A school robotics club enters a small radio-controlled combat robot that clamps an opponent between two arms and lifts it off the floor. The club builds one robot a year. Pupils drive it and repair it between fights, on a table with hand tools. It fights indoors on a smooth wooden floor, is rammed and thrown over, and travels in the club's own case.

The club has chargers for two-cell lithium packs and 2.4 GHz transmitters with proportional channels. Class rules ask for ordinary thermoplastics in body and weapon; metal is allowed in fasteners and drive parts.

The maker is a small prototype workshop. It has filament and resin printers, a laser cutter, a bench mill, a lathe and a soldering bench. It can send out nylon powder printing, sheet work, machined metal, mouldings and circuit boards, and buys hobby drives and standard hardware.

| Need | Target or limit |
|---|---|
| Mass ready to fight | at most 150 g |
| Usual opponent | 150 g, 110 mm wide, 1 mm or more clear of the floor |
| Lift | at least 50 mm, within 1.5 s |
| Driving speed | at least 0.7 m/s |
| Running time | one fight of 3 minutes at 7.4 V |
| Room in the case, at rest | 190 wide, 165 long, 105 mm high |
| Recovery | back on its wheels unaided, thrown over backward or landed upside down |
| Stopping | all motion stops on loss of signal; a finger can cut the power from above |
| Repair | a broken arm changed in 10 minutes |
| Parts and material | at most 100 euros |

The designer's answer:

## What 150 g leaves to build with

Two gearmotors (19 g), a servo with horn (19 g), a battery (13 g), tyres and receiver (4.5 g) take about 55 g. Structure, screws, board and wire share the rest. My estimate for the whole robot is 134 g, so every extra drive has to earn its place.

A 110 mm opponent held at the middle of the claws has its centre 84 mm ahead of the axle. Lifting it about the axle line takes 0.15 × 9.81 × 0.084 = 0.124 N m.

## One pull for two jobs

| Choice | Alternative | Why it loses |
|---|---|---|
| One servo grabs, then lifts | A second servo for the lift | 18 g more: 134 becomes 152 g |
| Prongs under the opponent | Squeezing its sides | At friction 0.4 each claw needs 1.5 / (2 × 0.4) = 1.9 N; this drive gives about 1 N as it lifts |
| Two driven wheels and a skid | Four driven wheels | Two more gearmotors, 19 g: 153 g |

The arms stand on a mount that hinges on the axle line. Two rubber bands hold it down. The servo pulls a yoke rearward, which closes the arms. When they meet the opponent, or their stop, the yoke can go no further on the mount, so the same pull tilts the mount.

The bands set the order. Each should pull about 2.7 N, to be tested. That holds the mount down with 0.088 N m, or roughly 0.10 N m with the arms' weight. Over the link's 27 mm lever this is 3.7 N, and each claw squeezes with 3.7 / 2 × 16 / 67 = 0.44 N before the lift starts. Stronger bands would squeeze harder, but they take torque that the servo doesn't have.

## Crank, link and slots

Load, bands and arms together ask 0.22 N m at the hinge. As the lift starts, the link passes 27 mm above it, so it carries 0.22 / 0.027 = 8 N. The crank is 25 mm long, nearly the same lever, so the servo sees about 0.2 N m early in the lift. It is rated at 0.22 and stalls at 0.45 N m. At stall the link carries 0.45 / 0.025 = 18 N early in the stroke. At its end the link passes only 15 mm from the servo's axis and carries 0.45 / 0.015 = 30 N. The link's front eye then sees 30 / ((5.8 − 2.3) × 3.6) = 2.4 MPa; yoke, hook and pins are still to be worked out.

Each arm turns on an M2.5 screw, with the pivots 44 mm apart. A second screw, 16.3 mm from the pivot, runs in a cross slot of the yoke. A 12.1 mm stroke closes both arms by 45°. The slots' outer ends stop them closing, and a stud under each arm stops it opening, so a frontal blow on an open claw goes into the mount and not into the yoke.

The crank swings about 77°. With empty claws the mount ends at 45°. On an opponent the arms close less and the mount rises further. Heels stop it at 67°.

## Getting under a 1 mm gap

Open, the claws leave 123 mm between their tips. The lower prongs are wedges, 0.4 mm thick at the tip, on a sole 0.2 mm above the floor. Their tips therefore pass under anything more than 0.6 mm clear. In a 1 mm gap they go only 1 to 2 mm deep: there the wedge fills it, and the rear prongs' barbs stand 2 mm above the floor. Both must be made lower.

## Not tipping, and getting up again

Lifting tries to tip the robot over the plow's edge, 40.7 mm ahead of the axle. I estimate the robot's centre of mass 10 mm behind the axle. Then 134 × 50.7 against 150 × 43.3 g mm gives a margin of only 1.05. It would be about 1.17 at a finished mass near 150 g. The battery therefore sits at the tail, and the transmitter slows the stroke to one second, because a snatched lift would tip the robot.

The crank's plate carries on upward as a hook, whose tail swings down behind the chassis. Thrown over backward, the robot lies on that tail and the normal stroke is meant to push it up. Less 0.1 N m for the bands, the rated torque gives 0.12 / 0.043 = 2.8 N at 43 mm radius, against a weight of at most 1.5 N. This needs no extra drive.

## Wheels and power

30 mm tyres at 500 rpm give π × 0.03 × 500 / 60 = 0.79 m/s. Rated torque gives 0.015 / 0.015 = 1 N per wheel. The empty robot weighs 1.3 N, so its tyres slip before the motors reach their rating. The gearboxes' own bushes carry the wheels.

All three drives stalled draw about 2.8 A. Over 0.05 h that is 140 mAh, so a 180 mAh pack suffices. One small board carries a 4 A fuse, a 5 V converter for the servo and a ready-programmed receiver with both speed controllers. Silicone wires cross the open bay, and the board's power leads pass under the servo. None runs on a moving link.

## Printing one robot

With one robot a year and 100 euros, any tool is out, and sending out nylon powder parts would take much of the budget. Filament printing makes every shaped piece, and a spare costs only its filament.

| Pieces | Material and process | What this asks of the shape |
|---|---|---|
| Chassis | PETG, printed floor down | 0.9 mm floor of three 0.3 mm layers; 1 mm hull, 1.5 mm at the tail; sloped feet under high posts |
| Motor clamps, servo bracket | PETG, printed | Layers run round the motor or servo |
| Arms, mount, yoke, link, hook | PLA, printed | Layers along the arms, link and hook; pivot holes drilled |
| Plow, cover, skid, hubs, wire clip | PLA, printed | Flat faces on the bed |
| Labels; battery pad | PET film; foam, both cut | Flat strips |
| Control board | FR4, two layers, bought to drawing | 50 × 20 mm |

PETG goes where the motors are warm; PLA is stiffer. The bare 0.9 mm floor would see an estimated 25 MPa at the lift's hinge in every lift. Ribs 5.7 mm high therefore run under the motors and tie the hinge lugs to the motor cradles.

## Putting it together, and changing an arm

Skid, plow, board and switch go on the chassis first. The grabber is built on the bench, hinged in with one M2.5 × 25 screw, and its bands are hooked on through hatches in the floor. Then come the motors, the servo with its crank, the leads, battery and wheels. The cover closes it with three screws.

To change an arm, take out the yoke's pin and both slot screws, lift off the yoke and undo one pivot screw. That is four screws, with the cover left on.

## Check against the brief

| Target | Verdict |
|---|---|
| 150 g | To be tested: 134 g estimated, but the printed parts could bring it close to 150 g. Weigh it before a fight |
| Opponent of 150 g, 110 mm | Gap 123 mm and prong tips at 0.6 mm fit; the wedges behind them and the 2 mm barbs don't, and must be made lower. Holding and balance to be tested; the margin is 1.05, on a centre of mass still to be measured |
| Lift 50 mm in 1.5 s | Met at the opponent's centre, by geometry: 45° raises it over 57 mm, in a stroke set to 1 s. Missed at a near edge by the plow: at most 41 × sin 67° + 14 × (1 − cos 67°) = 46 mm. If the club counts that edge, the hinge must move back |
| 0.7 m/s | Met: 0.79 m/s at 500 rpm |
| 3 minutes | Met: 140 of 180 mAh, even stalled throughout |
| Case | Met: about 165 × 144 × 93 mm, in 190 × 165 × 105 mm |
| Recovery | Missed in part: flat on its back, on hook and claws, it stays down. Before release the hook needs a new outline that rolls the robot from there onto the tail, and a back wide enough to keep it from falling on its side on the way, shown by trial; it may cost some mass. The model still has the old hook, without the new outline or the wide back. From the hook's tail, to be tested |
| Thermoplastics | Met in the printed pieces, all PLA or PETG. The weapon's two latex bands need the organiser's consent |
| Stopping | Switch met: reached through a notch in the cover, its knob 1 mm proud. Signal loss to be tested |
| Arm in 10 minutes | To be tested: four screws |
| 100 euros | Not costed; served by one servo, stock drives and printing in house. Price the parts list before ordering |
| Rammed, thrown over | Not shown: work out a blow on the claw's elbow, then try it |

These weak spots stay open:
- An 80 mm opponent held at mid-claw sits about 89 mm ahead of the axle. At 134 g the robot tips beyond 86 mm, so the driver has to close right up to it. Ballast at the tail would mend that.
- Early in the lift nearly all the weight rests on the plow's edge, so the robot has to lift first and drive afterwards; the same ballast would help.
- The servo works close to its rating. Measure the bands' pull, and fit a stronger servo if it's above 2.7 N each.
- The robot also stays down on its side. Ask the club whether it must get up from there.

design.py (build123d, millimetres) builds the pieces and their assembly, and ends with product, the parts list, where each made piece names the folder of its shop programs. Its other words: bodies: what moves as one, the first standing still; joins: how the copies of a body hold; joints: a tree, each at 0 in the pose drawn; after: joints that move first; holds_by: the pair that keeps a setting, or hand, or load; stops: copies that meet at the end of a range; loops: pins that close a linkage; rolls: how it runs on the floor; springs: their two ends; cables: drawn only; order: each copy with the way it comes from, and how far; show: about six seconds of the product at work; along: threaded on before the wire is fixed; in_place: wound, tied or threaded where it sits; carries: the load of its use; yearly: how many are made in a year; spec: the ratings, loads, sizes and flows of such a product; drives: what moves each axis; tools: tool points with their payload. Part 1 of 2:

FILE: design.py
"""A 150 g grab-and-lift combat robot.

One servo swings the hook, whose stem is the crank. The link pulls the yoke back, whose slots close both arms.
Two rubber bands keep the mount down until the lower prongs are under the opponent; then the same pull tilts the mount and lifts.
Thrown over backward, the robot lies on the hook's tail, and the same stroke pushes it onto its wheels again.
"""

from functools import cache
from math import acos, atan2, cos, degrees, dist, hypot, radians, sin, tan

from build123d import *


# Printed fits
WALL = 1.2
PLAY = 0.2
LEAD_IN = 0.3
PILOT, CLEAR = 1.8, 2.4  # for the 2.2 tapping screws
SMALL_PILOT, SMALL_CLEAR, SMALL_HEAD_D = 1.4, 1.9, 3.5  # for the 1.7 tapping screws
PILOT_DEPTH, LONG_PILOT_DEPTH = 5.6, 6.6
M2, M25, M2_RUN, M25_RUN, SHAFT_PLAY = 2, 2.5, 2.3, 2.8, 0.2
M2_NUT, M25_NUT, M2_NUT_H = 4, 5, 2.2  # ISO 10511 locknuts: across flats, and height
NUT_GRIP = 0.05  # their pockets are this much narrower
PLAIN_NUT_H = 1.6  # ISO 4032 M2
M2_CAP_D, M2_PIN_L = 3.8, 10  # ISO 4762: the link's two pins
M2_PAN_H = 1.6  # ISO 7045 head
M2_HEAD_D = 4.4  # room for the pan head of an M2 or a 2.2 screw
WASHER_T = 0.5

# Wheels and gearmotors
TYRE_D, TYRE_W, TRACK = 30, 13, 100
AXLE_Z = TYRE_D / 2
TREADS, TREAD_W, TREAD_DEPTH = 24, 1, 0.5
KEYHOLE_D = 2.5  # punched through the tyre, over the set screw
HUB_D, HUB_RIM, HUB_WEB, HUB_BOSS_D, HUB_BOSS_H, HUB_SPOKES, SPOKE_H, SPOKE_W = 20, 1, 0.8, 6.5, 7.4, 3, 5.4, 6.4
SET_SCREW_L, SET_SCREW_Z, HUB_NUT_SEAT = 6, 3.8, 4.8  # its nut bears outward on the spoke
MOTOR_W, MOTOR_H, GEARBOX_L, CAN_L = 12, 10, 9, 15  # N20 gearmotor
SHAFT_D, SHAFT_FLAT, SHAFT_L, BUSH_D = 3, 2.5, 10, 4  # N20 output shaft
TERMINAL_Y = 4
CLAMP_W, CLAMP_FOOT, CLAMP_SCREW_Y, CLAMP_GAP = 5, 2.4, 9.4, 0.6  # the gap under its feet lets the screws squeeze the can
CRADLE_T, SADDLE_W, SADDLE_Z, SADDLE_IN = 2, 12, 11.1, 2
RIB_Z, RIB_T, FRONT_RIB_T = 9.6, 1.5, 1  # ribs on the floor, which pass under the motors, carry the lift's hinge

# Chassis and cover
BELLY_Z, FLOOR_T, HULL_T = 3, 0.9, 1  # the chassis' seats lie whole layers of 0.3 above its belly
TAIL_T, TAIL_FROM = 1.5, 42  # behind this line the hull is a bead thicker, against blows
FLOOR_Z = BELLY_Z + FLOOR_T
DECK_Z, COVER_T, COVER_SKIN, COVER_CHAMFER = 27, 2, 0.8, 1.4
BODY_X, SIDE_X, NOSE_X = 57.5, 42.4, 17.3
NOSE_Y, FRONT_Y, COVER_Y, WELL_Y, TAIL_Y = -22.5, -17.5, 9.5, 18.3, 59
FRONT_Z, REST_Z, REST_X = 22, 24, 11
NOSE_Z, BAND_GAP_X, BAND_GAP_Z, NOSE_GUSSET = 19, 20, 12, 10  # the nose's corners are cut down for the bands
# Right half of the plan, from the nose to the tail: x, y, corner radius
PLAN = [(NOSE_X, NOSE_Y, 0), (NOSE_X, FRONT_Y, 0), (SIDE_X, FRONT_Y, 3), (SIDE_X, WELL_Y, 2), (BODY_X, WELL_Y, 0),
        (BODY_X, 45.5, 3), (34, 53, 40), (12, 56.3, 10), (5, TAIL_Y, 10)]
SLOT_LEFT, SLOT_RIGHT, SLOT_Y = -7.5, 13, 55.5
BAY = [(-29, COVER_Y, 0), (SLOT_LEFT, 24, 4), (SLOT_LEFT, SLOT_Y, 4), (SLOT_RIGHT, SLOT_Y, 4), (SLOT_RIGHT, 22.5, 4), (31, COVER_Y, 0)]
COVER_POCKETS = [[(-40, 11.5), (-29.5, 11.5), (-9.5, 25), (-9.5, 49.5), (-28, 46.5), (-29, 51.5), (-55, 44), (-55, 20.5), (-40, 20.5)],
                 [(31.5, 11.5), (40, 11.5), (40, 20.5), (48, 20.5), (48, 40.5), (55, 40.5), (55, 44), (33, 51), (15, 53.5), (15, 23.5)]]
POST_X, POST_Y, POST_W, POST_H = 39.8, 12.5, 6, 7
REAR_POST, REAR_POST_D, SCREW_PAD_D = (-54.3, 43.5), 5.6, 7
COVER_SCREWS = [(-POST_X, POST_Y), (POST_X, POST_Y), REAR_POST]
KEY_AT, KEY_ANGLE, KEY_W, KEY_D, KEY_ROOT, KEY_Z, KEY_SLIT = (-19, 54.5), 9, 13, 2, 0.6, 28.4, 2.4  # the lug that locates the cover
BOSS_D, SMALL_BOSS_D = 5, 4.4
SKID_Y, SKID_D, SKID_FOOT_D, SKID_RIM, SKID_PEG_D, SKID_PEG_L = 55, 7.6, 5, 1, 3, 4
SKID_BOSS_W, SKID_BOSS_Z = 7, 8.1
LABEL_W, LABEL_T, LABEL_CORNER = 13, 0.2, 0.5
LEFT_LABEL_L, LEFT_LABEL_AT, LEFT_LABEL_ANGLE = 33, (-31, 34.3), -21
RIGHT_LABEL_L, RIGHT_LABEL_AT, RIGHT_LABEL_ANGLE = 45, (35.4, 37.2), 26

# Plow
PLOW_Y, PLOW_ANGLE, PLOW_T, PLOW_GAP, PLOW_TOP = -41.5, 45, 1.6, 0.3, 22.6
PLOW_X, PLOW_TOP_X, WING_X = 48.3, 32.5, 50.5
PLOW_EDGE, PLOW_L, PLOW_CORNER = 0.8, 33.5, 2
PLOW_NOTCH, PLOW_STEP, PLOW_STEP_X = 22, 25.5, 25.2  # along the slope
PLOW_SCREW_X, PLOW_SCREW_UP = 29.2, 23.4
PLOW_SET = 0.5  # slots under the screw heads set the edge to the floor, up or down the slope
PLOW = Plane((0, PLOW_Y, 0), (1, 0, 0), (0, -sin(radians(PLOW_ANGLE)), cos(radians(PLOW_ANGLE))))

# Arms: sizes of the right one, from the top of its pivot
PIVOT_X, PIVOT_Y, ARM_Z = 22, -17, 40
ARM_T, ELBOW_T, ARM_CHAMFER = 9, 7, 1.3
CHAMFER_RUN = [(0.06, 0.1), (0.25, 1), (0.85, 1), (0.97, 0.1)]  # share of the way to the elbow, share of the chamfer
PIN_X, PIN_Y, PIN_NUT_Z = -16.2, -2.2, -2.6
STUD_R, STUD_D, STUD_H = 10.4, 4.4, 2.4  # the stud under the arm stops it when open, and takes blows on the claw
GRAB, GRIP = 45, 20  # fully closed, and closed on an opponent
ARM_ROOT, ARM_ELBOW = (0, -4.3), (44, -27.5)
ARM = [(-20.4, -6.4, 4.1), (-9, -6.2, 20), (*ARM_ROOT, 6), (*ARM_ELBOW, 4), (46, -31.5, 0), (52, -39, 0), (53.6, -39, 0),
       (54.5, -33, 8), (52, -23.3, 9), (27.5, -11, 40), (1.5, 5, 6), (-8, 3.2, 15), (-20.4, 1.9, 4.1)]
# The claw's section from its upper to its lower lip: x, z, and how far that point moves out at the belly
CLAW_GAP, PRONG_TIP_T = 0.2, 0.4  # the lower prongs are wedges on a level sole, which skims the floor
SOLE_Z = CLAW_GAP - ARM_Z
CLAW_OUT = [(49.5, 0, 4), (54.4, -3.6, 4.5), (55.3, -12, 5), (55.2, -21, 5), (53.8, -30, 4.6), (50.8, -36.5, 3.3), (46.5, SOLE_Z, 2)]
CLAW_IN = [(39.5, -2.4, 0), (47, -2.1, 3), (52.4, -4.8, 4.5), (53.7, -12.4, 5), (53.6, -20.8, 5), (52.1, -29.4, 4.6), (49.2, -35.3, 3.3), (45.5, -37.8, 1.8),
           (40.2, SOLE_Z + PRONG_TIP_T, 0)]
CLAW_LIP = (39.5, -0.9)
CLAW_BELLY = [(-30, -0.1), (-43, 0.85), (-57, 0.85), (-67.5, -0.2)]  # y, share of the belly
CLAW_BACK = [(-29, -7), (-32.3, -16), (-33.8, -33), (-35.3, -41)]  # y, z
CLAW_FRONT = [(-67.6, -12), (-65.3, -41)]  # y, z
UPPER_LIP_DEPTH, LOWER_LIP_Z = 10, -25
UPPER_SCALLOP = [(39, -34.5), (46, -36), (49.8, -40.5), (51, -48), (50.5, -55), (46.5, -61.3), (41.5, -63.4)]
UPPER_TIP = [(40.3, -65.3), (41.5, -67.6)]
UPPER_BACK = [(39, -33.2), (46, -30.9)]
LOWER_SCALLOP = [(39.5, -36.7), (45.7, -39), (48.9, -43.5), (49.2, -49.5), (48.4, -55.3), (45.2, -59.2), (41.5, -60.5)]
LOWER_TIP = [(40.4, -63), (41.7, -65.7)]
CUP_X, WINDOW_Y = 55.4, -50  # the middle of the cup
WINDOWS = [(54.7, WINDOW_Y, -2.4, 60, 22, 4.4), (54.8, -48, -32, -36, 19.5, 10.6)]  # x, y, z, tilt, length, width
POCKET_Y, POCKET_W = -61.7, 4.4
POCKETS = [(50.9, -33.6, -34, 5.4, 1), (53.4, -27.3, -15, 3.4, 0.6), (44.4, -38, -77, 2.6, 0.4)]  # x, z, tilt, length, depth
NUB_AT, NUB_D, NUB_TOP_D, NUB_H = (42.4, -36.4, -39), 2.4, 1, 1  # a low barb with a ramp all round
GUSSET_FROM, GUSSET_TO, GUSSET_DROP, GUSSET_T = (46, -26.5), (55, -35), 19, 2.4
GUSSET_HOLE_AT, GUSSET_HOLE_D = (9.3, -10), 2.4

# Yoke: sizes from its underside, midway between the two pins
PIN_R, PIN_LEAD = hypot(PIN_X, PIN_Y), degrees(atan2(-PIN_Y, -PIN_X))
STROKE = PIN_R * sin(radians(GRAB - PIN_LEAD)) - PIN_Y
YOKE_Y, YOKE_Z = PIVOT_Y + PIN_Y, ARM_Z + PLAY / 2
YOKE_W, YOKE_D, YOKE_T = 27.4, 10.4, 2.2
YOKE_SLOT_FROM, YOKE_SLOT_TO = 2.3, PIVOT_X - PIN_R * cos(radians(GRAB - PIN_LEAD)) + M25 / 2  # the outer ends stop the closing claws
KNUCKLE_Y, KNUCKLE_Z, KNUCKLE_R, KNUCKLE_X, KNUCKLE_ROOT = 10.2, 2.3, 3.3, 6, 3.7
SHOE_DROP = 2.3  # a shoe under the knuckles slides on the guide
KNUCKLE_SINK = 2.6  # the pin's head and its nut lie inside the knuckles
KEEL_W, KEEL_PLAY = 2.2, 0.15
KEEL = [(-3, 0), (-3, -13), (1.5, -13), (7, -6), (14, -6), (14, -SHOE_DROP), (YOKE_D / 2, -SHOE_DROP), (YOKE_D / 2, 0)]  # y, z

# Mount: sizes from its hinge, which lies on the line of the axle
LIFT, LIFT_STOP = 45, 67  # with empty claws, and at the heels, where a full stroke ends only if the claws can't close at all
MOUNT_TOP, MOUNT_T = ARM_Z - ARM_T - PLAY / 2 - AXLE_Z, 3.6
MOUNT_FRONT, MOUNT_BACK, MOUNT_BOSS_D, MOUNT_NOSE_D, MOUNT_NOSE_Y = -24, -8, 9, 8.4, -22
APRON_T, APRON_FLARE, PIVOT_BOSS_D, NUT_SEAT = 3, 1, 8.4, 2
CHEEK_X, CHEEK_T, HINGE_R, LUG_R, LUG_T, COLLAR_R = 7.5, 2.2, 4, 4.5, 2.5, 4.3
HEEL_DROP, HEEL_FROM, HEEL_TO, HEEL_RIB_T = 5.1, 3, 7, 2
PIVOT_NUT_Z = 12.6
GUIDE_EYE_D, GUIDE_EYE_DEPTH = 4.6, 2.5
GUIDE_WALL, GUIDE_FRONT, GUIDE_BACK, GUIDE_HEEL_Y, GUIDE_CHIN_Z = 2, -10.5, 3, -4, 20.5  # the guide rises to the yoke behind the arms
PEG_D, PEG_HEAD_D, PEG_HEAD_T, PEG_NECK = 2.6, 4, 0.9, 1.6
BAND_T = 0.9
UPPER_PEG = (19, -24, 28.3)
LOWER_PEG, PEG_POST_W, PEG_HATCH = (11.5, -15.5, 7.5), 3.4, 6  # inside the nose, over a hatch in the floor

# Servo, link and hook: the hook's sizes from the servo's axis
SERVO_Y, SERVO_Z = 29.5, 17.7
SERVO_L, SERVO_W, SERVO_H, SERVO_DOME, SERVO_END = 23, 12, 27.5, 4, 6  # 23 x 12 micro servo
TAB_SPAN, TAB_HOLES, TAB_T, TAB_DOWN = 31.6, 27.8, 2, 8.3  # its mounting tabs
SPLINE_D, SPLINE_TEETH, SPLINE_L = 4.8, 20, 3.3
HORN_T, HORN_HUB_D, HORN_HUB_H, HORN_WEB, HORN_HOLES = 3, 7.6, 5.2, 2.2, (7, 14)
BRACKET_L, BRACKET_LEG, BRACKET_ROOF, BRACKET_SCREW_X = 11.5, 4.6, 1.4, 8.5
BED_GRIP, BED_LIP = 1.5, 1.5  # plastic over the bracket's screw heads, and the lips that locate it
BED_GAP, BED_RIB_T, BED_RIB_Z = 20.6, 3, 10.2  # the wires pass between the bed's two pads, and over its rib
BED_POCKET_L = 4  # each pad is hollow beside its screw
LINK_W, LINK_R = 3.6, 2.9  # between the yoke's knuckles
LINK_END_W, LINK_END_R, LINK_FLARE = 4.8, 3, (8, 25)  # it widens to its rear eye, between these distances from the front pin
LINK_SINK = 0.8  # of the rear pin's head
HOOK_T, HOOK_BOSS_H, HOOK_HUB_R = 3.2, 2.4, 5
CRANK_PIN, CRANK_PIN_D = (-12, 22), 2.1
HOOK_BOSS = [(*CRANK_PIN, 3.2), (-13, 28.3, 3.6)]  # y, z, radius: the thick boss on the link's side
# Stem, front lobe, crown and tail. The tail passes behind the chassis and ends just above the floor at full stroke
STEM_FRONT, STEM_BACK = (-16, 21.5), (-8.7, 29)
HOOK_FRONT = [STEM_FRONT, (-20.5, 29.5), (-30.5, 38.5), (-39.5, 48.5), (-44.5, 59), (-44.5, 66), (-40, 69.5), (-34, 68.5), (-27.5, 63.5)]
HOOK_BACK = [HOOK_FRONT[-1], (-26.5, 70.5), (-22, 75), (-14, 73.5), (-1.5, 64.5), (11, 51.5), (22, 37)]
HOOK_THROAT = [(19.2, 35), (8.3, 48.5), (-4, 60.5), (-13, 67), (-18.5, 68.5), (-19.7, 63), (-16, 52), (-13, 42), (-10.7, 34.5), STEM_BACK]
HOOK_TIP_R, HOOK_NOTCH_R = 1.8, 2
HOOK_WINDOW_AT, HOOK_WINDOW_L, HOOK_WINDOW_W, HOOK_WINDOW_ANGLE = (-30, 53), 27, 13.5, 125

# Electrics
BATTERY_L, BATTERY_T, BATTERY_H, BATTERY_END = 35, 10, 20, 3  # held at its ends, with room to swell between them
BATTERY_AT, BATTERY_BOX_Z = (-14, 46.5), 15  # in a box at the tail, with a wall toward the board
PAD_L, PAD_W, PAD_T, PAD_SQUEEZED, PAD_CORNER, PAD_AT = 16, 6, 3, 2.1, 1, (-19, 44.5)  # soft foam between cover and battery
BOARD_L, BOARD_W, BOARD_T, BOARD_AT, BOARD_Z = 50, 20, 1, (-29, 29.8), 7.2
BOARD_HOLES, BOARD_RESTS, BOARD_HOLE_D, BOARD_CORNER = [(-1, 6.5), (22, 6.5)], [(-20, -6.5), (14, -6.5)], 2, 1
JST = {"PH": (2, 4.5, 6, 8), "XH": (2.5, 5.75, 7, 9.8)}  # JST PH and XH: pitch, depth, height, height with the plug
JST_OFFSET, JST_WALL, JST_FLOOR = -0.55, 0.5, 1.5
SOCKETS = {"power": (15.8, 5.3, 90, "XH", 2), "left": (-2, -5.6, 0, "PH", 2), "right": (5.5, -5.6, 0, "PH", 2),
           "servo": (21, -3.5, 90, "PH", 3)}  # x, y, angle, series and pins on the board
RECEIVER_W, RECEIVER_T, RECEIVER_LIFT, RECEIVER_PINS, RECEIVER_PITCH, RECEIVER_X = 18, 0.8, 1.5, 7, 2, -8  # on a row of pins on the board
SWITCH_L, SWITCH_W, SWITCH_H, SWITCH_THROW, SWITCH_PINS = 13, 3.4, 4, 3, 4  # miniature slide switch
KNOB_L, KNOB_W, KNOB_H, KNOB_SINK = 3, 2, 2, 2
SWITCH_AT, SWITCH_Z, SWITCH_NOTCH = (56.2, 25.9), 28, (50, 38.5)  # it stands in the right wall, beside the open notch of the cover
SWITCH_POST_AT, SWITCH_POST_D = (52.7, 20.6), 4
SWITCH_LEDGE, SWITCH_CHEEK = 2.4, 1.2  # its cradle takes the finger's push
CLIP_AT, CLIP_W, CLIP_BORE, CLIP_D, CLIP_FOOT = (-10.8, 16.8, 21.6), 6, 5, 7.8, 6.6
CLIP_GRIP = 1.4  # plastic under its screw's head
RCY_AT, RCY_W, RCY_H, RCY_L, RCY_IN, RCY_OUT, RCY_PITCH = (10, 15, 18.7), 6.4, 3.8, 15, 7, 6, 2.5  # JST RCY
HOLDER_BACK_L, HOLDER_ROOT, HOLDER_LEDGE, HOLDER_BARB, HOLDER_LIP, HOLDER_END = 7.3, 3.2, 1, 0.4, 1.5, 0.6  # the mated pair snaps in from above, and lifts out to be unplugged
POWER_WIRE, MOTOR_WIRE, SERVO_WIRE = 1.3, 1, 1  # 22, 26 and 26 AWG
POWER_ARCH, SERVO_ARCH = 5.5, 4.5  # bends of the leads over their plugs

# Places that follow from these
MOTOR_X = SIDE_X - HULL_T
CLAMP_X = MOTOR_X - GEARBOX_L - CLAMP_W / 2
TERMINAL_X = MOTOR_X - GEARBOX_L - CAN_L - 1
SWITCH_PIN_Z = SWITCH_Z - SWITCH_H - 2
HOOK_X = LINK_W / 2 + PLAY + HOOK_BOSS_H
HORN_X = HOOK_X + HOOK_T
SERVO_X = HORN_X + HORN_WEB + SPLINE_L
BED_Z = SERVO_Z - SERVO_W / 2
BRACKET_X = SERVO_X + TAB_DOWN
SERVO_MID = SERVO_L / 2 - SERVO_END
TAB_YS = [SERVO_MID - TAB_HOLES / 2, SERVO_MID + TAB_HOLES / 2]
FRONT_PIN = (YOKE_Y + KNUCKLE_Y, YOKE_Z + KNUCKLE_Z)
REAR_PIN = (SERVO_Y + CRANK_PIN[0], SERVO_Z + CRANK_PIN[1])
LINK_L = dist(FRONT_PIN, REAR_PIN)
HORN_ANGLE = degrees(atan2(CRANK_PIN[1], CRANK_PIN[0]))
BRACKET_W = SERVO_L + 2 * (PLAY + BRACKET_LEG)
BAND_L = dist(UPPER_PEG, LOWER_PEG)
LUG_X = CHEEK_X + PLAY
TOP_Z = DECK_Z + COVER_T
PAD_SEAT_Z = FLOOR_Z + BATTERY_H + PAD_SQUEEZED
SIDES = (-1, 1)
UP = (Align.CENTER, Align.CENTER, Align.MIN)
DOWN = (Align.CENTER, Align.CENTER, Align.MAX)


def polar(radius, angle):
    return radius * cos(radians(angle)), radius * sin(radians(angle))


def turned(point, angle):
    return tuple(Vector(*point).rotate(Axis.Z, angle))[:2]


def swing_for(stroke, lift):
    """The crank's angle from rest when the yoke has slid by stroke and the mount has tilted by lift."""
    y, z = turned((FRONT_PIN[0] + stroke, FRONT_PIN[1] - AXLE_Z), -lift)
    y, z, crank = y - SERVO_Y, z + AXLE_Z - SERVO_Z, hypot(*CRANK_PIN)
    reach = hypot(y, z)
    return HORN_ANGLE - degrees(atan2(z, y) - acos((crank**2 + reach**2 - LINK_L**2) / (2 * crank * reach)))


def rounded(corners):
    """A polygon whose corners (x, y, radius) are rounded."""
    with BuildSketch() as sketch:
        with BuildLine():
            Polyline([c[:2] for c in corners], close=True)
        make_face()
        for x, y, radius in corners:
            if radius:
                fillet(sketch.vertices().sort_by_distance((x, y, 0))[0], radius)
    return sketch.sketch


def both_halves(corners):
    return corners + [(-x, y, radius) for x, y, radius in reversed(corners)]


def lever(eyes):
    """The outline round circles (x, y, radius), which are listed anticlockwise."""
    with BuildSketch() as sketch:
        rim = []
        for (x0, y0, r0), (x1, y1, r1) in zip(eyes, eyes[1:] + eyes[:1]):
            out = atan2(y1 - y0, x1 - x0) - acos((r0 - r1) / hypot(x1 - x0, y1 - y0))
            rim += [(x0 + r0 * cos(out), y0 + r0 * sin(out)), (x1 + r1 * cos(out), y1 + r1 * sin(out))]
        Polygon(*rim, align=None)
        for x, y, radius in eyes:
            with Locations((x, y)):
                Circle(radius)
    return sketch.sketch


def can_section(grow=0, side_play=0):
    """The N20's can: a circle with two flats."""
    with BuildSketch() as sketch:
        Circle(MOTOR_W / 2 + grow + side_play)
        Rectangle(2 * MOTOR_W, MOTOR_H + 2 * grow, mode=Mode.INTERSECT)
    return sketch.sketch


def d_section(grow):
    """The N20's shaft: 3 mm with a flat."""
    with BuildSketch() as sketch:
        Circle(SHAFT_D / 2 + grow)
        with Locations((0, SHAFT_FLAT - SHAFT_D / 2 + grow - SHAFT_D)):
            Rectangle(2 * SHAFT_D, 2 * SHAFT_D, mode=Mode.INTERSECT)
    return sketch.sketch


def spline_section():
    with BuildSketch() as sketch:
        Polygon(*[polar(SPLINE_D / 2 - 0.25 * (k % 2), k * 180 / SPLINE_TEETH) for k in range(2 * SPLINE_TEETH)], align=None)
    return sketch.sketch


def peg(length):
    """A peg for a rubber band, with a head. The band lies at its origin."""
    neck_y = -PEG_NECK / 2
    with BuildPart() as part:
        with BuildSketch(Plane.XY):
            Polygon((0, length), (0, neck_y - 2 * PEG_HEAD_T), (PEG_D / 2, neck_y - 2 * PEG_HEAD_T), (PEG_HEAD_D / 2, neck_y - 1.5 * PEG_HEAD_T),
                    (PEG_HEAD_D / 2, neck_y - PEG_HEAD_T / 2), (PEG_D / 2, neck_y), (PEG_D / 2, length), align=None)
        revolve(axis=Axis.Y)
    return part.part


def lead_in(diameter):
    """A cone that breaks the mouth of a hole at z = 0."""
    return Solid.make_cone(diameter / 2, diameter / 2 + LEAD_IN, LEAD_IN, Plane.XY.offset(-LEAD_IN))


def battery_box(plan):
    """Walls round the battery, whose ends run on to the hull and brace the tail. It stops on a block at each rear corner."""
    length, front, back = BATTERY_L + 2 * PLAY, BATTERY_AT[1] - BATTERY_T / 2 - PLAY, BATTERY_AT[1] + BATTERY_T / 2 + PLAY
    with BuildPart() as box:
        with BuildSketch(Plane.XY.offset(FLOOR_Z)):
            with Locations((BATTERY_AT[0], front - HULL_T)):
                Rectangle(length + 2 * HULL_T, TAIL_Y, align=(Align.CENTER, Align.MIN))
            with Locations((BATTERY_AT[0], front)):
                Rectangle(length, back - front, align=(Align.CENTER, Align.MIN), mode=Mode.SUBTRACT)
                Rectangle(BATTERY_L - 2 * BATTERY_END, TAIL_Y, align=(Align.CENTER, Align.MIN), mode=Mode.SUBTRACT)
            add(plan, mode=Mode.INTERSECT)
        extrude(amount=BATTERY_BOX_Z - FLOOR_Z)
        # Boss for the skid's peg
        with BuildSketch(Plane.XY.offset(FLOOR_Z)):
            with Locations((0, back)):
                Rectangle(SKID_BOSS_W, TAIL_Y, align=(Align.CENTER, Align.MIN))
            add(plan, mode=Mode.INTERSECT)
        extrude(amount=SKID_BOSS_Z - FLOOR_Z)
    return box.part


def servo_bed(plan):
    """A pad under each foot of the servo's bracket. The rear one runs on to the hull, and a rib ties the front one to the right motor's cradle."""
    mid, length = SERVO_Y + SERVO_MID, BRACKET_L + LEAD_IN + HULL_T
    with BuildPart() as bed:
        with Locations((BRACKET_X, mid - BRACKET_W / 2 - LEAD_IN - HULL_T, FLOOR_Z)):
            Box(length, TAIL_Y, BED_Z + BED_LIP - FLOOR_Z, align=Align.MIN)
        with Locations((CLAMP_X, CLAMP_SCREW_Y, FLOOR_Z)):
            Box(BED_RIB_T, mid - BRACKET_W / 2 - CLAMP_SCREW_Y, BED_RIB_Z - FLOOR_Z, align=(Align.CENTER, Align.MIN, Align.MIN))
        extrude(plan, DECK_Z, dir=(0, 0, 1), mode=Mode.INTERSECT)
        for z, run, width in [(BED_Z, BRACKET_L + LEAD_IN, BRACKET_W + 2 * LEAD_IN), (BED_Z, length, SERVO_L + 2 * LEAD_IN), (FLOOR_Z, length, BED_GAP)]:
            with Locations((BRACKET_X, mid, z)):
                Box(run, width, DECK_Z, align=(Align.MIN, Align.CENTER, Align.MIN), mode=Mode.SUBTRACT)
        with Locations([(BRACKET_X + WALL, SERVO_Y + y, FLOOR_Z) for y in TAB_YS]):
            Box(BED_POCKET_L, M2_HEAD_D, BED_Z - FLOOR_Z, align=(Align.MIN, Align.CENTER, Align.MIN), mode=Mode.SUBTRACT)
    return bed.part


def corbel_foot(at, diameter, way):
    """The sloping underside of a post that grows out of the hull along way."""
    return Plane(Vector(*at, DECK_Z - POST_H) + Vector(way) * diameter / 2, z_dir=Vector(0, 0, 1) - Vector(way))


def connector_holder():
    """Two tapered, springy walls with ledges and barbs for the battery's socket, built about the socket's mouth. The front wall has a shoulder at each end."""
    side, floor, top = RCY_W / 2 + PLAY / 2, FLOOR_Z - RCY_AT[2], RCY_H / 2
    section = [(side, floor), (side + HOLDER_ROOT, floor), (side + WALL, top + HOLDER_LIP), (side, top + HOLDER_LIP), (RCY_W / 2 - HOLDER_BARB, top + PLAY / 2),
               (side, top - HOLDER_BARB), (side, -top), (side - HOLDER_LEDGE, -top), (side - HOLDER_LEDGE, -top - HOLDER_END), (side, -top - HOLDER_END - HOLDER_LEDGE)]
    with BuildPart() as holder:
        for way, length in [(1, HOLDER_BACK_L), (-1, RCY_L + PLAY / 2)]:
            with BuildSketch(Plane.YZ.offset(-PLAY / 2)):
                Polygon(*[(way * y, z) for y, z in section[::way]], align=None)
            extrude(amount=length + PLAY / 2)
        with Locations([(x, -side - WALL, floor) for x in (-PLAY / 2 - WALL, RCY_L + PLAY / 2)]):
            Box(WALL, WALL + HOLDER_END, top - floor, align=Align.MIN)
    return holder.part


def make_chassis():
    plan = rounded(both_halves(PLAN))
    tail_room = offset(plan, -TAIL_T, kind=Kind.INTERSECTION)
    seat = PLOW.offset(-PLOW_T)
    board_posts = [(BOARD_AT[0] + x, BOARD_AT[1] + y) for x, y in BOARD_HOLES]
    board_rests = [(BOARD_AT[0] + x, BOARD_AT[1] + y) for x, y in BOARD_RESTS]
    clamp_posts = [(s * CLAMP_X, t * CLAMP_SCREW_Y) for s in SIDES for t in SIDES]
    clamp_z, clip_z, switch_z = AXLE_Z - CLAMP_GAP, CLIP_AT[2] - CLIP_FOOT, SWITCH_Z - SWITCH_H
    with BuildPart() as chassis:
        # Tub, cut down ahead of the cover
        extrude(Plane.XY.offset(BELLY_Z) * plan, DECK_Z - BELLY_Z, dir=(0, 0, 1))
        with BuildSketch(Plane.XY.offset(FLOOR_Z)):
            offset(plan, -HULL_T, kind=Kind.INTERSECTION)
            with Locations((0, TAIL_FROM)):
                Rectangle(2 * BODY_X, TAIL_Y, align=(Align.CENTER, Align.MIN), mode=Mode.SUBTRACT)
            add(tail_room)
        extrude(amount=DECK_Z, dir=(0, 0, 1), mode=Mode.SUBTRACT)
        with BuildSketch(Plane.XZ.offset(-COVER_Y)):
            with Locations((0, FRONT_Z)):
                Rectangle(2 * BODY_X, DECK_Z, align=(Align.CENTER, Align.MIN))
                Rectangle(2 * REST_X, REST_Z - FRONT_Z, align=(Align.CENTER, Align.MIN), mode=Mode.SUBTRACT)
        extrude(amount=COVER_Y - NOSE_Y, mode=Mode.SUBTRACT)

        # Ways of the bands into the nose, and hatches under their pegs
        for y, z in [(NOSE_Y, NOSE_Z), (NOSE_Y + HULL_T, BAND_GAP_Z)]:
            with Locations([(s * (REST_X + BAND_GAP_X) / 2, y, z) for s in SIDES]):
                Box(BAND_GAP_X - REST_X, FRONT_Y + HULL_T - y, DECK_Z, align=(Align.CENTER, Align.MIN, Align.MIN), mode=Mode.SUBTRACT)
        with Locations([(s * LOWER_PEG[0], LOWER_PEG[1] - PEG_NECK, BELLY_Z) for s in SIDES]):
            Box(PEG_HATCH, PEG_HATCH, FLOOR_T, align=(Align.CENTER, Align.MIN, Align.MIN), mode=Mode.SUBTRACT)

        # Gusset behind the nose
        with BuildSketch(Plane.YZ):
            Polygon((NOSE_Y, FLOOR_Z), (NOSE_Y + NOSE_GUSSET, FLOOR_Z), (NOSE_Y + HULL_T, REST_Z), (NOSE_Y, REST_Z), align=None)
        extrude(amount=WALL / 2, both=True)

        # Features that both sides have: corbel for a cover screw, seat of the plow, a cradle under each end of the motor's can, hinge lug, ribs, peg
        with BuildPart() as side:
            with BuildSketch(Plane.XZ.offset(-COVER_Y)):
                Polygon((SIDE_X, DECK_Z), (SIDE_X - POST_W, DECK_Z), (SIDE_X - POST_W, DECK_Z - POST_H), (SIDE_X, DECK_Z - POST_H - POST_W), align=None)
            extrude(amount=-POST_W)
            with BuildSketch(Plane.YZ.offset(PLOW_SCREW_X)):
                _, y, z = seat.from_local_coords((0, PLOW_SCREW_UP - BOSS_D / 2 - LEAD_IN))
                Polygon((y, z), (FRONT_Y, z - (FRONT_Y - y)), (FRONT_Y, z + (FRONT_Y - y) * tan(radians(PLOW_ANGLE))), align=None)
            extrude(amount=BOSS_D / 2, both=True)
            for x, width, top in [(0, 2 * CLAMP_SCREW_Y, clamp_z), (CAN_L - SADDLE_IN - CRADLE_T, SADDLE_W, SADDLE_Z)]:
                with BuildSketch(Plane.YZ.offset(MOTOR_X - GEARBOX_L - x)):
                    with Locations((0, FLOOR_Z)):
                        Rectangle(width, top - FLOOR_Z, align=(Align.CENTER, Align.MIN))
                    with Locations((0, AXLE_Z)):
                        add(can_section(side_play=PLAY / 2), mode=Mode.SUBTRACT)
                extrude(amount=-CRADLE_T)
            with BuildSketch(Plane.YZ.offset(LUG_X)):
                with Locations((0, AXLE_Z)):
                    Circle(LUG_R)
                Polygon((-LUG_R, AXLE_Z), (-LUG_R, FLOOR_Z), (HEEL_TO, FLOOR_Z), (HEEL_TO, AXLE_Z - HEEL_DROP), (LUG_R, AXLE_Z), align=None)
            extrude(amount=LUG_T)
            # Ribs join the lugs' front ends, carry both ends to the cradles, and tie the outer cradle to the plow's seat
            with BuildSketch(Plane.XY.offset(FLOOR_Z)):
                for y, length, thickness in [(-LUG_R, LUG_X, RIB_T), (-LUG_R, MOTOR_X - GEARBOX_L, FRONT_RIB_T), (HEEL_TO - RIB_T, MOTOR_X - GEARBOX_L, RIB_T)]:
                    with Locations((0, y)):
                        Rectangle(length, thickness, align=Align.MIN)
                with Locations((CLAMP_X, FRONT_Y)):
                    Rectangle(RIB_T, -CLAMP_SCREW_Y - FRONT_Y, align=(Align.CENTER, Align.MIN))
            extrude(amount=RIB_Z - FLOOR_Z)
            with Locations((LOWER_PEG[0], NOSE_Y, FLOOR_Z)):
                Box(PEG_POST_W, LOWER_PEG[1] - PEG_NECK - NOSE_Y, LOWER_PEG[2] + PEG_POST_W / 2 - FLOOR_Z, align=(Align.CENTER, Align.MIN, Align.MIN))
            with Locations(Pos(*LOWER_PEG) * Rot(0, 0, 180)):
                add(peg(PEG_NECK))
            mirror(about=Plane.YZ)

        # Rib between the lugs, on which the mount's heels stop; collar for the hinge nut
        with Locations((0, HEEL_TO - HEEL_RIB_T / 2, FLOOR_Z)):
            Box(2 * LUG_X, HEEL_RIB_T, AXLE_Z - HEEL_DROP - FLOOR_Z, align=UP)
        with BuildSketch(Plane.YZ.offset(LUG_X + LUG_T)):
            with Locations((0, AXLE_Z)):
                Circle(COLLAR_R)
                RegularPolygon(M25_NUT / 2, 6, major_radius=False, rotation=30, mode=Mode.SUBTRACT)
        extrude(amount=WALL)
        with Locations(Plane.YZ * Pos(0, AXLE_Z)):
            Cylinder(M25_RUN / 2, 2 * (LUG_X + LUG_T), mode=Mode.SUBTRACT)

        # Open slots for the gearboxes' bushes
        with BuildSketch(Plane.YZ.offset(MOTOR_X)):
            with Locations((0, AXLE_Z + FRONT_Z / 2)):
                SlotCenterToCenter(FRONT_Z, BUSH_D + PLAY, rotation=90)
        slot = extrude(amount=HULL_T, mode=Mode.SUBTRACT)
        mirror(slot, Plane.YZ, mode=Mode.SUBTRACT)

        # Screw bosses
        for posts, diameter, top in [(clamp_posts, BOSS_D, clamp_z), (board_posts + board_rests, SMALL_BOSS_D, BOARD_Z), ([CLIP_AT[:2]], SMALL_BOSS_D, clip_z)]:
            with Locations([(x, y, FLOOR_Z) for x, y in posts]):
                Cylinder(diameter / 2, top - FLOOR_Z, align=UP)
        with BuildPart():
            with Locations((*REAR_POST, FLOOR_Z)):
                Cylinder(REAR_POST_D / 2, DECK_Z - FLOOR_Z, align=UP)
            split(bisect_by=corbel_foot(REAR_POST, REAR_POST_D, (1, 0, 0)), keep=Keep.TOP)

        # Battery box and servo bed; the bracket's screws go in from below
        add([battery_box(plan), servo_bed(plan)])
        with Locations([Pos(BRACKET_X + BRACKET_SCREW_X, SERVO_Y + y, BELLY_Z) * Rot(180, 0, 0) for y in TAB_YS]):
            CounterBoreHole(CLEAR / 2, M2_HEAD_D / 2, BED_Z - BED_GRIP - BELLY_Z, BED_Z - BELLY_Z)
        with Locations(RCY_AT):
            add(connector_holder())

        # Cradle of the switch, in a gap of the right wall: a corbel under each end, with a low cheek, and a post at the front corner
        inner, cheek_z, reach = SWITCH_AT[0] - SWITCH_W / 2, switch_z + SWITCH_CHEEK, (SWITCH_L + PLAY) / 2
        front, back = SWITCH_AT[1] - reach, SWITCH_AT[1] + reach
        for start, end in [(WELL_Y, front + SWITCH_LEDGE), (back - SWITCH_LEDGE, back + SWITCH_CHEEK)]:
            with BuildSketch(Plane.XZ.offset(-start)):
                Polygon((BODY_X, cheek_z), (inner, cheek_z), (inner, switch_z - WALL), (BODY_X, switch_z - WALL - (BODY_X - inner)), align=None)
            extrude(amount=start - end)
        with BuildPart():
            with Locations((*SWITCH_POST_AT, FLOOR_Z)):
                Cylinder(SWITCH_POST_D / 2, DECK_Z - FLOOR_Z, align=UP)
                Box(SWITCH_POST_D, SWITCH_POST_AT[1] - WELL_Y, DECK_Z - FLOOR_Z, align=(Align.CENTER, Align.MAX, Align.MIN))
            split(bisect_by=corbel_foot(SWITCH_POST_AT, SWITCH_POST_D, (0, 1, 0)), keep=Keep.TOP)
        with Locations((*SWITCH_AT, switch_z)):
            Box(SWITCH_W + PLAY, 2 * reach, SWITCH_H, align=UP, mode=Mode.SUBTRACT)

        # Lug that locates the cover
        key_plane = Plane((*KEY_AT, 0), (*polar(1, KEY_ANGLE + 90), 0), (*polar(1, KEY_ANGLE), 0))
        with BuildSketch(key_plane):
            Polygon((KEY_ROOT, KEY_Z), (-KEY_D, KEY_Z), (-KEY_D, DECK_Z - COVER_SKIN), (KEY_ROOT, DECK_Z - COVER_SKIN - KEY_D - KEY_ROOT), align=None)
        extrude(amount=KEY_W / 2, both=True)

        # Pilot holes
        for posts, diameter, top, depth in [(COVER_SCREWS, PILOT, DECK_Z, PILOT_DEPTH), (clamp_posts, PILOT, clamp_z, LONG_PILOT_DEPTH),
                                            (board_posts, SMALL_PILOT, BOARD_Z, PILOT_DEPTH), ([CLIP_AT[:2]], SMALL_PILOT, clip_z, PILOT_DEPTH)]:
            with Locations([(x, y, top) for x, y in posts]):
                Cylinder(diameter / 2, depth, align=DOWN, mode=Mode.SUBTRACT)
                add(lead_in(diameter), mode=Mode.SUBTRACT)
        with Locations([seat * Pos(s * PLOW_SCREW_X, PLOW_SCREW_UP) for s in SIDES]):
            Cylinder(PILOT / 2, PILOT_DEPTH, align=DOWN, mode=Mode.SUBTRACT)
            add(lead_in(PILOT), mode=Mode.SUBTRACT)
        with Locations(Pos(0, SKID_Y, BELLY_Z) * Rot(180, 0, 0)):
            Cylinder((SKID_PEG_D + PLAY) / 2, SKID_PEG_L, align=DOWN, mode=Mode.SUBTRACT)
            add(lead_in(SKID_PEG_D + PLAY), mode=Mode.SUBTRACT)
    return chassis.part


def make_cover():
    with BuildPart() as cover:
        with BuildSketch():
            add(rounded(both_halves(PLAN)))
            with Locations((0, COVER_Y)):
                Rectangle(3 * BODY_X, BODY_X, align=(Align.CENTER, Align.MAX), mode=Mode.SUBTRACT)
            add(rounded(BAY[::-1]), mode=Mode.SUBTRACT)
            with Locations(SWITCH_NOTCH):
                Rectangle(BODY_X, SWITCH_NOTCH[1], align=(Align.MIN, Align.MAX), mode=Mode.SUBTRACT)
            with Locations(Pos(*KEY_AT) * Rot(0, 0, KEY_ANGLE)):
                Rectangle(KEY_W + 2 * LEAD_IN + PLAY, 2 * (KEY_D + KEY_SLIT), mode=Mode.SUBTRACT)
        extrude(amount=COVER_T, dir=(0, 0, 1))
        # The underside is hollowed inside a rim, with pads under the screws
        with BuildSketch():
            for pocket in COVER_POCKETS:
                add(rounded([(x, y, COVER_SKIN) for x, y in pocket]))
            with Locations(COVER_SCREWS):
                Circle(SCREW_PAD_D / 2, mode=Mode.SUBTRACT)
        extrude(amount=COVER_T - COVER_SKIN, dir=(0, 0, 1), mode=Mode.SUBTRACT)
        # Seat of the battery's pad
        with BuildSketch(Plane.XY.offset(PAD_SEAT_Z - DECK_Z)):
            with Locations(PAD_AT):
                RectangleRounded(PAD_L, PAD_W, PAD_CORNER)
        extrude(amount=TOP_Z - PAD_SEAT_Z)
        with BuildSketch(Plane.XZ):
            with Locations([(s * BODY_X, COVER_T) for s in SIDES]):
                RegularPolygon(COVER_CHAMFER, 4)
        extrude(amount=-TAIL_Y, mode=Mode.SUBTRACT)
        with Locations([(x, y, COVER_T) for x, y in COVER_SCREWS]):
            Hole(CLEAR / 2)
    return cover.part


def make_plow():
    """Built on its sloping face: y runs up the slope, and the wings fold back below z = 0."""
    floor, top, back = (PLOW.to_local_coords(Vertex(p)).center() for p in [(0, 0, PLOW_GAP), (0, 0, PLOW_TOP), (0, FRONT_Y - PLOW_SET, 0)])
    up, rear = Vector(0, 0, 1).rotate(Axis.X, -PLOW_ANGLE), Vector(0, 1, 0).rotate(Axis.X, -PLOW_ANGLE)
    foot, head = Vector(PLOW_X, 0), Vector(PLOW_TOP_X, PLOW_L)
    wing_tip = PLOW.to_local_coords(Vector(WING_X, FRONT_Y - PLOW_SET, PLOW_GAP))
    wing = Plane(foot, z_dir=(wing_tip - foot).cross(head - foot))
    with BuildPart(mode=Mode.PRIVATE) as room:
        with Locations((0, -PLOW_L, -PLOW_T)):
            Box(2 * WING_X, 3 * PLOW_L, PLOW_L, align=(Align.MIN, Align.MIN, Align.MAX))
        split(bisect_by=wing.offset(-PLOW_T), keep=Keep.BOTTOM)
    with BuildPart() as plow:
        with Locations((0, PLOW_EDGE)):
            Box(2 * WING_X, PLOW_L, PLOW_L, align=(Align.MIN, Align.MIN, Align.MAX))
        split(bisect_by=wing, keep=Keep.BOTTOM)
        fillet(plow.edges().group_by(Axis.Y)[0].sort_by(Axis.X)[-1], PLOW_CORNER)
        split(bisect_by=Plane(floor, z_dir=up), keep=Keep.TOP)
        split(bisect_by=Plane(top, z_dir=up), keep=Keep.BOTTOM)
        split(bisect_by=Plane(back, z_dir=rear), keep=Keep.BOTTOM)
        add(room.part, mode=Mode.SUBTRACT)
        mirror(about=Plane.YZ)
        # Stepped notch round the chassis' nose and the mount
        with BuildSketch():
            for half_width, start in [(NOSE_X + 2 * PLAY, PLOW_NOTCH), (PLOW_STEP_X, PLOW_STEP)]:
                with Locations((0, start)):
                    Rectangle(2 * half_width, PLOW_L, align=(Align.CENTER, Align.MIN))
        extrude(amount=-2 * PLOW_T, mode=Mode.SUBTRACT)
        with BuildSketch():
            with Locations([(s * PLOW_SCREW_X, PLOW_SCREW_UP) for s in SIDES]):
                SlotCenterToCenter(2 * PLOW_SET, CLEAR, rotation=90)
        extrude(amount=-2 * PLOW_T, mode=Mode.SUBTRACT)
    return plow.part


def claw_cup():
    """The cupped claw of the right arm, with its four prongs, two windows and gripping pockets."""
    inside = UPPER_BACK[0][0] - 5
    with BuildPart() as claw:
        for y, belly in CLAW_BELLY:
            with BuildSketch(Plane.XZ.offset(-y)):
                with BuildLine():
                    outer = Spline([(x + belly * out, z) for x, z, out in CLAW_OUT])
                    inner = Spline([(x + belly * out, z) for x, z, out in CLAW_IN])
                    Polyline(inner @ 0, CLAW_LIP, (CLAW_OUT[0][0] - 1, 0), outer @ 0)
                    Polyline(outer @ 1, (CLAW_IN[-1][0], SOLE_Z), inner @ 1)
                make_face()
        shell = loft()
        # Pockets of even depth: their floors are the inner face, moved into the wall
        for x, z, tilt, length, depth in POCKETS:
            into = Vector(cos(radians(tilt)), 0, sin(radians(tilt)))
            with BuildPart(mode=Mode.SUBTRACT):
                with BuildSketch(Plane((x, POCKET_Y, z), (0, 1, 0), into).offset(depth + 1.3)):
                    Rectangle(POCKET_W, length)
                extrude(amount=-5)
                add(shell.translate(into * depth), mode=Mode.SUBTRACT)
        with BuildSketch(Plane.YZ):
            Polygon(*CLAW_BACK[::-1], (0, CLAW_BACK[0][1]), (0, CLAW_BACK[-1][1]), align=None)
            Polygon(*CLAW_FRONT[::-1], (CLAW_FRONT[0][0], CLAW_FRONT[-1][1]), align=None)
        extrude(amount=2 * PIVOT_X + inside, dir=(1, 0, 0), mode=Mode.SUBTRACT)
        for scallop, tip, z, depth in [(UPPER_SCALLOP, UPPER_TIP, 1, UPPER_LIP_DEPTH + 1), (LOWER_SCALLOP, LOWER_TIP, LOWER_LIP_Z, ARM_Z + LOWER_LIP_Z + 1)]:
            with BuildSketch(Plane.XY.offset(z)):
                with BuildLine():
                    Spline(scallop)
                    ThreePointArc(scallop[-1], *tip)
                    Polyline(tip[-1], (tip[-1][0], tip[-1][1] - 1), (inside, tip[-1][1] - 1), (inside, scallop[0][1]), scallop[0])
                make_face()
            extrude(amount=depth, dir=(0, 0, -1), mode=Mode.SUBTRACT)
        with BuildSketch(Plane.XY.offset(1)):
            Polygon(*UPPER_BACK, (UPPER_BACK[1][0], 0), (UPPER_BACK[0][0], 0), align=None)
        extrude(amount=ELBOW_T, dir=(0, 0, -1), mode=Mode.SUBTRACT)
        for x, y, z, tilt, length, width in WINDOWS:
            with BuildSketch(Plane((x, y, z), (0, 1, 0), (cos(radians(tilt)), 0, sin(radians(tilt))))):
                Ellipse(length / 2, width / 2)
            extrude(amount=5, both=True, mode=Mode.SUBTRACT)
        with Locations(NUB_AT):
            Cone(NUB_D / 2, NUB_TOP_D / 2, NUB_H, align=UP)
    return claw.part


@cache
def make_right_arm():
    root, elbow = Vector(*ARM_ROOT), Vector(*ARM_ELBOW)
    gusset = Vector(*GUSSET_TO) - Vector(*GUSSET_FROM)
    with BuildPart() as arm:
        extrude(rounded(ARM), ARM_T, dir=(0, 0, -1))
        # The bar thins toward the elbow, and its upper front edge is chamfered
        with BuildSketch(Plane.XZ):
            Polygon((MOUNT_BOSS_D, -ARM_T), (2 * elbow.X, -ARM_T), (2 * elbow.X, -ELBOW_T), (elbow.X, -ELBOW_T), align=None)
        extrude(amount=2 * elbow.X, both=True, mode=Mode.SUBTRACT)
        for share, size in CHAMFER_RUN:
            with BuildSketch(Plane(root + (elbow - root) * share, (0, 0, 1), elbow - root)):
                RegularPolygon(ARM_CHAMFER * size, 4)
        loft(ruled=True, mode=Mode.SUBTRACT)
        add(claw_cup())
        # Gusset from the elbow down to the back of the claw
        with BuildSketch(Plane(GUSSET_FROM, gusset, gusset.cross(Vector(0, 0, 1)))):
            Polygon((0, 1 - ELBOW_T), (0, -ELBOW_T), (gusset.length, -GUSSET_DROP), (gusset.length, 1 - ELBOW_T), align=None)
            with Locations(GUSSET_HOLE_AT):
                Circle(GUSSET_HOLE_D / 2, mode=Mode.SUBTRACT)
        extrude(amount=GUSSET_T / 2, both=True)
        with Locations((*polar(STUD_R, 180 + PIN_LEAD), -ARM_T)):
            Cylinder(STUD_D / 2, STUD_H, align=DOWN)
        chamfer(arm.edges().filter_by(GeomType.CIRCLE).filter_by_position(Axis.Z, -ARM_T - STUD_H - 0.01, -ARM_T - STUD_H + 0.01), LEAD_IN)
        with Locations((0, 0), (PIN_X, PIN_Y)):
            Hole(M25_RUN / 2, 2 * ARM_T)
            add(lead_in(M25_RUN), mode=Mode.SUBTRACT)
        with BuildSketch(Plane.XY.offset(PIN_NUT_Z)):
            with Locations((PIN_X, PIN_Y)):
                RegularPolygon((M25_NUT - NUT_GRIP) / 2, 6, major_radius=False, rotation=30)
        extrude(amount=-ARM_T, mode=Mode.SUBTRACT)
    return arm.part


def make_left_arm():
    with BuildPart() as arm:
        add(make_right_arm())
        mirror(about=Plane.YZ, mode=Mode.REPLACE)
    return arm.part

def make_mount():
    rest, boss_r, slot_w = REST_Z - AXLE_Z, MOUNT_BOSS_D / 2, KEEL_W + 2 * KEEL_PLAY
    guide_x, guide_top, web_z = slot_w / 2 + GUIDE_WALL, YOKE_Z - SHOE_DROP - KEEL_PLAY - AXLE_Z, PIVOT_NUT_Z - NUT_SEAT
    heel = [turned((y, -HEEL_DROP), LIFT_STOP) for y in (HEEL_FROM, HEEL_TO)]
    pivots = [(s * PIVOT_X, PIVOT_Y, MOUNT_TOP) for s in SIDES]
    with BuildPart() as mount:
        # Plate with the two pivot bosses, and a web under it from boss to boss
        with BuildSketch(Plane.XY.offset(MOUNT_TOP)):
            add(rounded(both_halves([(REST_X + 2, MOUNT_FRONT, 10), (PIVOT_X + boss_r, PIVOT_Y - boss_r + 0.5, 4), (PIVOT_X + boss_r, PIVOT_Y + boss_r, 4),
                                     (CHEEK_X, PIVOT_Y + boss_r, 3), (CHEEK_X, MOUNT_BACK, 0), (guide_x, GUIDE_HEEL_Y, 0)])))
        extrude(amount=MOUNT_T, dir=(0, 0, -1))
        with BuildSketch(Plane.XY.offset(MOUNT_TOP)):
            with Locations((0, PIVOT_Y)):
                SlotCenterToCenter(2 * PIVOT_X, PIVOT_BOSS_D)
        extrude(amount=web_z - MOUNT_TOP)
        # Apron that rests on the chassis, and its round nose
        with BuildSketch(Plane.XZ.offset(-MOUNT_FRONT)):
            Polygon((-REST_X - APRON_FLARE, MOUNT_TOP), (APRON_FLARE - REST_X, rest), (REST_X - APRON_FLARE, rest), (REST_X + APRON_FLARE, MOUNT_TOP), align=None)
        extrude(amount=-APRON_T)
        with Locations((0, MOUNT_NOSE_Y, MOUNT_TOP)):
            Cylinder(MOUNT_NOSE_D / 2, MOUNT_TOP - rest, align=DOWN)
        # Guide of the yoke's keel, relieved where the arms' ends sweep by
        with BuildSketch(Plane.YZ):
            Polygon((MOUNT_NOSE_Y, rest), (GUIDE_HEEL_Y, rest), (GUIDE_BACK, GUIDE_CHIN_Z), (GUIDE_BACK, guide_top), (GUIDE_FRONT, guide_top),
                    (GUIDE_FRONT, MOUNT_TOP), (MOUNT_NOSE_Y, MOUNT_TOP), align=None)
        extrude(amount=guide_x, both=True)
        with Locations(pivots):
            Cylinder(PIN_R - ARM[0][0] + PIN_X + LEAD_IN, ARM_T, align=UP, mode=Mode.SUBTRACT)
        # Its slot passes the keel over the whole stroke
        with BuildSketch(Plane.YZ):
            with Locations((YOKE_Y, YOKE_Z - AXLE_Z - LEAD_IN)):
                Polygon(*[(y - LEAD_IN, z) for y, z in KEEL[:2]], *[(y + STROKE + LEAD_IN, z) for y, z in KEEL[2:6]], align=None)
        extrude(amount=slot_w / 2, both=True, mode=Mode.SUBTRACT)
        with Locations((0, MOUNT_NOSE_Y, MOUNT_TOP)):
            Hole(GUIDE_EYE_D / 2, GUIDE_EYE_DEPTH)
        # Cheeks down to the hinge, each with a heel as the upper stop
        with BuildSketch(Plane.YZ.offset(CHEEK_X)):
            Circle(HINGE_R)
            Polygon((MOUNT_BACK, MOUNT_TOP), (PIVOT_Y, MOUNT_TOP), (PIVOT_Y, web_z), polar(HINGE_R, 225), polar(HINGE_R, 320), *heel, align=None)
            Circle(M25_RUN / 2, mode=Mode.SUBTRACT)
        cheek = extrude(amount=CHEEK_T, dir=(-1, 0, 0))
        mirror(cheek, Plane.YZ)
        with Locations([(s * UPPER_PEG[0], UPPER_PEG[1], UPPER_PEG[2] - AXLE_Z) for s in SIDES]):
            add(peg(PIVOT_Y - boss_r + 0.6 - UPPER_PEG[1]))
        # Grooves for the arms' studs, whose front ends are the stops of the open claws
        with BuildSketch(Plane.XY.offset(MOUNT_TOP)):
            with BuildLine(mode=Mode.PRIVATE) as track:
                CenterArc((PIVOT_X, PIVOT_Y), STUD_R, 180 + PIN_LEAD - degrees(PLAY / STUD_R), -GRAB)
            SlotArc(track.line.edge(), STUD_D + 2 * PLAY)
            mirror(about=Plane.YZ)
        extrude(amount=STUD_H + PLAY, dir=(0, 0, -1), mode=Mode.SUBTRACT)
        with Locations(pivots):
            Hole(M25_RUN / 2)
            add(lead_in(M25_RUN), mode=Mode.SUBTRACT)
        with BuildSketch(Plane.XY.offset(PIVOT_NUT_Z)):
            with Locations([(s * PIVOT_X, PIVOT_Y) for s in SIDES]):
                RegularPolygon((M25_NUT - NUT_GRIP) / 2, 6, major_radius=False)
        extrude(amount=-MOUNT_T, mode=Mode.SUBTRACT)
        with Locations([Pos(s * PIVOT_X, PIVOT_Y, web_z) * Rot(180, 0, 0) for s in SIDES]):
            add(lead_in(M25_NUT + LEAD_IN), mode=Mode.SUBTRACT)
    return mount.part


def make_yoke():
    with BuildPart() as yoke:
        with BuildSketch():
            RectangleRounded(YOKE_W, YOKE_D, YOKE_D / 2 - 0.1)
            with Locations([(s * (YOKE_SLOT_FROM + YOKE_SLOT_TO) / 2, 0) for s in SIDES]):
                SlotOverall(YOKE_SLOT_TO - YOKE_SLOT_FROM, M25_RUN, mode=Mode.SUBTRACT)
        extrude(amount=YOKE_T)
        # Knuckles on their shoe. The pin lies low, so that the link pushes nearly in line with the slots
        with BuildSketch(Plane.YZ):
            with Locations((KNUCKLE_Y, KNUCKLE_Z)):
                Circle(KNUCKLE_R)
            dy, dz = polar(KNUCKLE_R, 120)
            Polygon((KNUCKLE_ROOT, 0), *KEEL[:-3:-1], (KNUCKLE_Y + KNUCKLE_R, -SHOE_DROP), (KNUCKLE_Y + KNUCKLE_R, KNUCKLE_Z), (KNUCKLE_Y + dy, KNUCKLE_Z + dz),
                    (KNUCKLE_ROOT, YOKE_T), align=None)
            with Locations((KNUCKLE_Y, KNUCKLE_Z)):
                Circle(M2_RUN / 2, mode=Mode.SUBTRACT)
        extrude(amount=KNUCKLE_X, both=True)
        with Locations((0, KNUCKLE_Y - LINK_R - 3 * PLAY, KNUCKLE_Z - LINK_R - 4 * PLAY)):
            Box(LINK_W + 2 * PLAY, 3 * KNUCKLE_R, 3 * KNUCKLE_R, align=(Align.CENTER, Align.MIN, Align.MIN), mode=Mode.SUBTRACT)
        with BuildSketch(Plane.YZ.offset(KNUCKLE_X)):
            with Locations((KNUCKLE_Y, KNUCKLE_Z)):
                RegularPolygon((M2_NUT - NUT_GRIP) / 2, 6, major_radius=False, rotation=30)
        extrude(amount=-KNUCKLE_SINK, mode=Mode.SUBTRACT)
        with Locations(Pos(-KNUCKLE_X, KNUCKLE_Y, KNUCKLE_Z) * Rot(0, -90, 0)):
            Hole(M2_CAP_D / 2 + KEEL_PLAY, KNUCKLE_SINK)
        with BuildSketch(Plane.YZ):
            Polygon(*KEEL, align=None)
        extrude(amount=KEEL_W / 2, both=True)
        chamfer(yoke.faces().sort_by(Axis.Z)[0].edges().filter_by(Axis.Y), LEAD_IN)
    return yoke.part


def make_link():
    """Built on its flat right side, from the front pin."""
    with BuildPart() as link:
        extrude(lever([(0, 0, LINK_R), (LINK_L, 0, LINK_END_R)]), LINK_END_W, dir=(0, 0, 1))
        # The left side flares from the front eye to the rear one
        with BuildSketch(Plane.XZ):
            Polygon((-LINK_L, LINK_W), (LINK_FLARE[0], LINK_W), (LINK_FLARE[1], LINK_END_W), (-LINK_L, LINK_END_W), align=None)
        extrude(amount=2 * LINK_END_R, both=True, mode=Mode.SUBTRACT)
        chamfer(link.faces().sort_by(Axis.Z)[0].edges(), LEAD_IN)
        with Locations((0, 0, LINK_W)):
            Hole(M2_RUN / 2)
        with Locations((LINK_L, 0, LINK_END_W)):
            CounterBoreHole(M2_RUN / 2, M2_CAP_D / 2 + KEEL_PLAY, LINK_SINK)
    return link.part


def make_hook():
    """Hook and crank in one. Built about the servo's axis, with z from the left face of the plate to the horn."""
    hub_front, hub_back = polar(HOOK_HUB_R, HORN_ANGLE + 90), polar(HOOK_HUB_R, HORN_ANGLE - 90)
    with BuildPart() as hook:
        with BuildSketch() as side:
            with BuildLine():
                Spline(HOOK_FRONT)
                Spline(HOOK_BACK)
                RadiusArc(HOOK_BACK[-1], HOOK_THROAT[0], HOOK_TIP_R)
                Spline(HOOK_THROAT)
                Line(STEM_BACK, hub_back)
                ThreePointArc(hub_back, polar(HOOK_HUB_R, HORN_ANGLE + 180), hub_front)
                Line(hub_front, STEM_FRONT)
            make_face()
            fillet(side.vertices().sort_by_distance((*HOOK_BACK[0], 0))[0], HOOK_NOTCH_R)
            with Locations(HOOK_WINDOW_AT):
                Ellipse(HOOK_WINDOW_L / 2, HOOK_WINDOW_W / 2, rotation=HOOK_WINDOW_ANGLE, mode=Mode.SUBTRACT)
        extrude(amount=HOOK_T, dir=(0, 0, 1))
        # Boss that carries the link's pin; the pin's nut is sunk from the other side
        extrude(Plane.XY.offset(HOOK_T) * lever(HOOK_BOSS), HOOK_T + HOOK_BOSS_H, dir=(0, 0, -1))
        with Locations(CRANK_PIN):
            Hole(CRANK_PIN_D / 2)
        with BuildSketch():
            with Locations(CRANK_PIN):
                RegularPolygon((M2_NUT - NUT_GRIP) / 2, 6, major_radius=False, rotation=HORN_ANGLE)
        extrude(amount=HOOK_T, mode=Mode.SUBTRACT)
        # The horn's three screws lie flush in the stem
        Hole((M2_HEAD_D + PLAY) / 2)
        with Locations([Pos(*polar(radius, HORN_ANGLE)) * Rot(180, 0, 0) for radius in HORN_HOLES]):
            CounterBoreHole(M2_RUN / 2, M2_HEAD_D / 2, M2_PAN_H)
    return hook.part


def make_servo_bracket():
    """A sleeve over the servo's case, which holds it down on its bed. Built from the face that the tabs lie on, about the servo's axis."""
    inner_h = SERVO_W + PLAY / 2
    with BuildPart() as bracket:
        with BuildSketch(Plane.YZ) as frame:
            with Locations((SERVO_MID, -SERVO_W / 2)):
                Rectangle(BRACKET_W, inner_h + BRACKET_ROOF, align=(Align.CENTER, Align.MIN))
                Rectangle(SERVO_L + 2 * PLAY, inner_h, align=(Align.CENTER, Align.MIN), mode=Mode.SUBTRACT)
            chamfer(frame.vertices().group_by(Axis.Y)[-1], 2 * BRACKET_ROOF)
        extrude(amount=BRACKET_L)
        with Locations([Pos(0, y) * Rot(0, -90, 0) for y in TAB_YS] + [Pos(BRACKET_SCREW_X, y, -SERVO_W / 2) * Rot(180, 0, 0) for y in TAB_YS]):
            Hole(PILOT / 2, PILOT_DEPTH)
            add(lead_in(PILOT), mode=Mode.SUBTRACT)
    return bracket.part


def make_motor_clamp():
    """Built about the motor's axis, which is its z."""
    with BuildPart() as clamp:
        with BuildSketch():
            add(can_section(CRADLE_T))
            Rectangle(2 * CLAMP_SCREW_Y + BOSS_D, 2 * CLAMP_FOOT)
            add(can_section(side_play=PLAY / 2), mode=Mode.SUBTRACT)
            split(bisect_by=Plane.XZ, keep=Keep.BOTTOM)
        extrude(amount=CLAMP_W / 2, both=True)
        with Locations([Pos(s * CLAMP_SCREW_Y, MOTOR_H) * Rot(-90, 0, 0) for s in SIDES]):
            CounterBoreHole(CLEAR / 2, M2_HEAD_D / 2, MOTOR_H - CLAMP_FOOT)
    return clamp.part
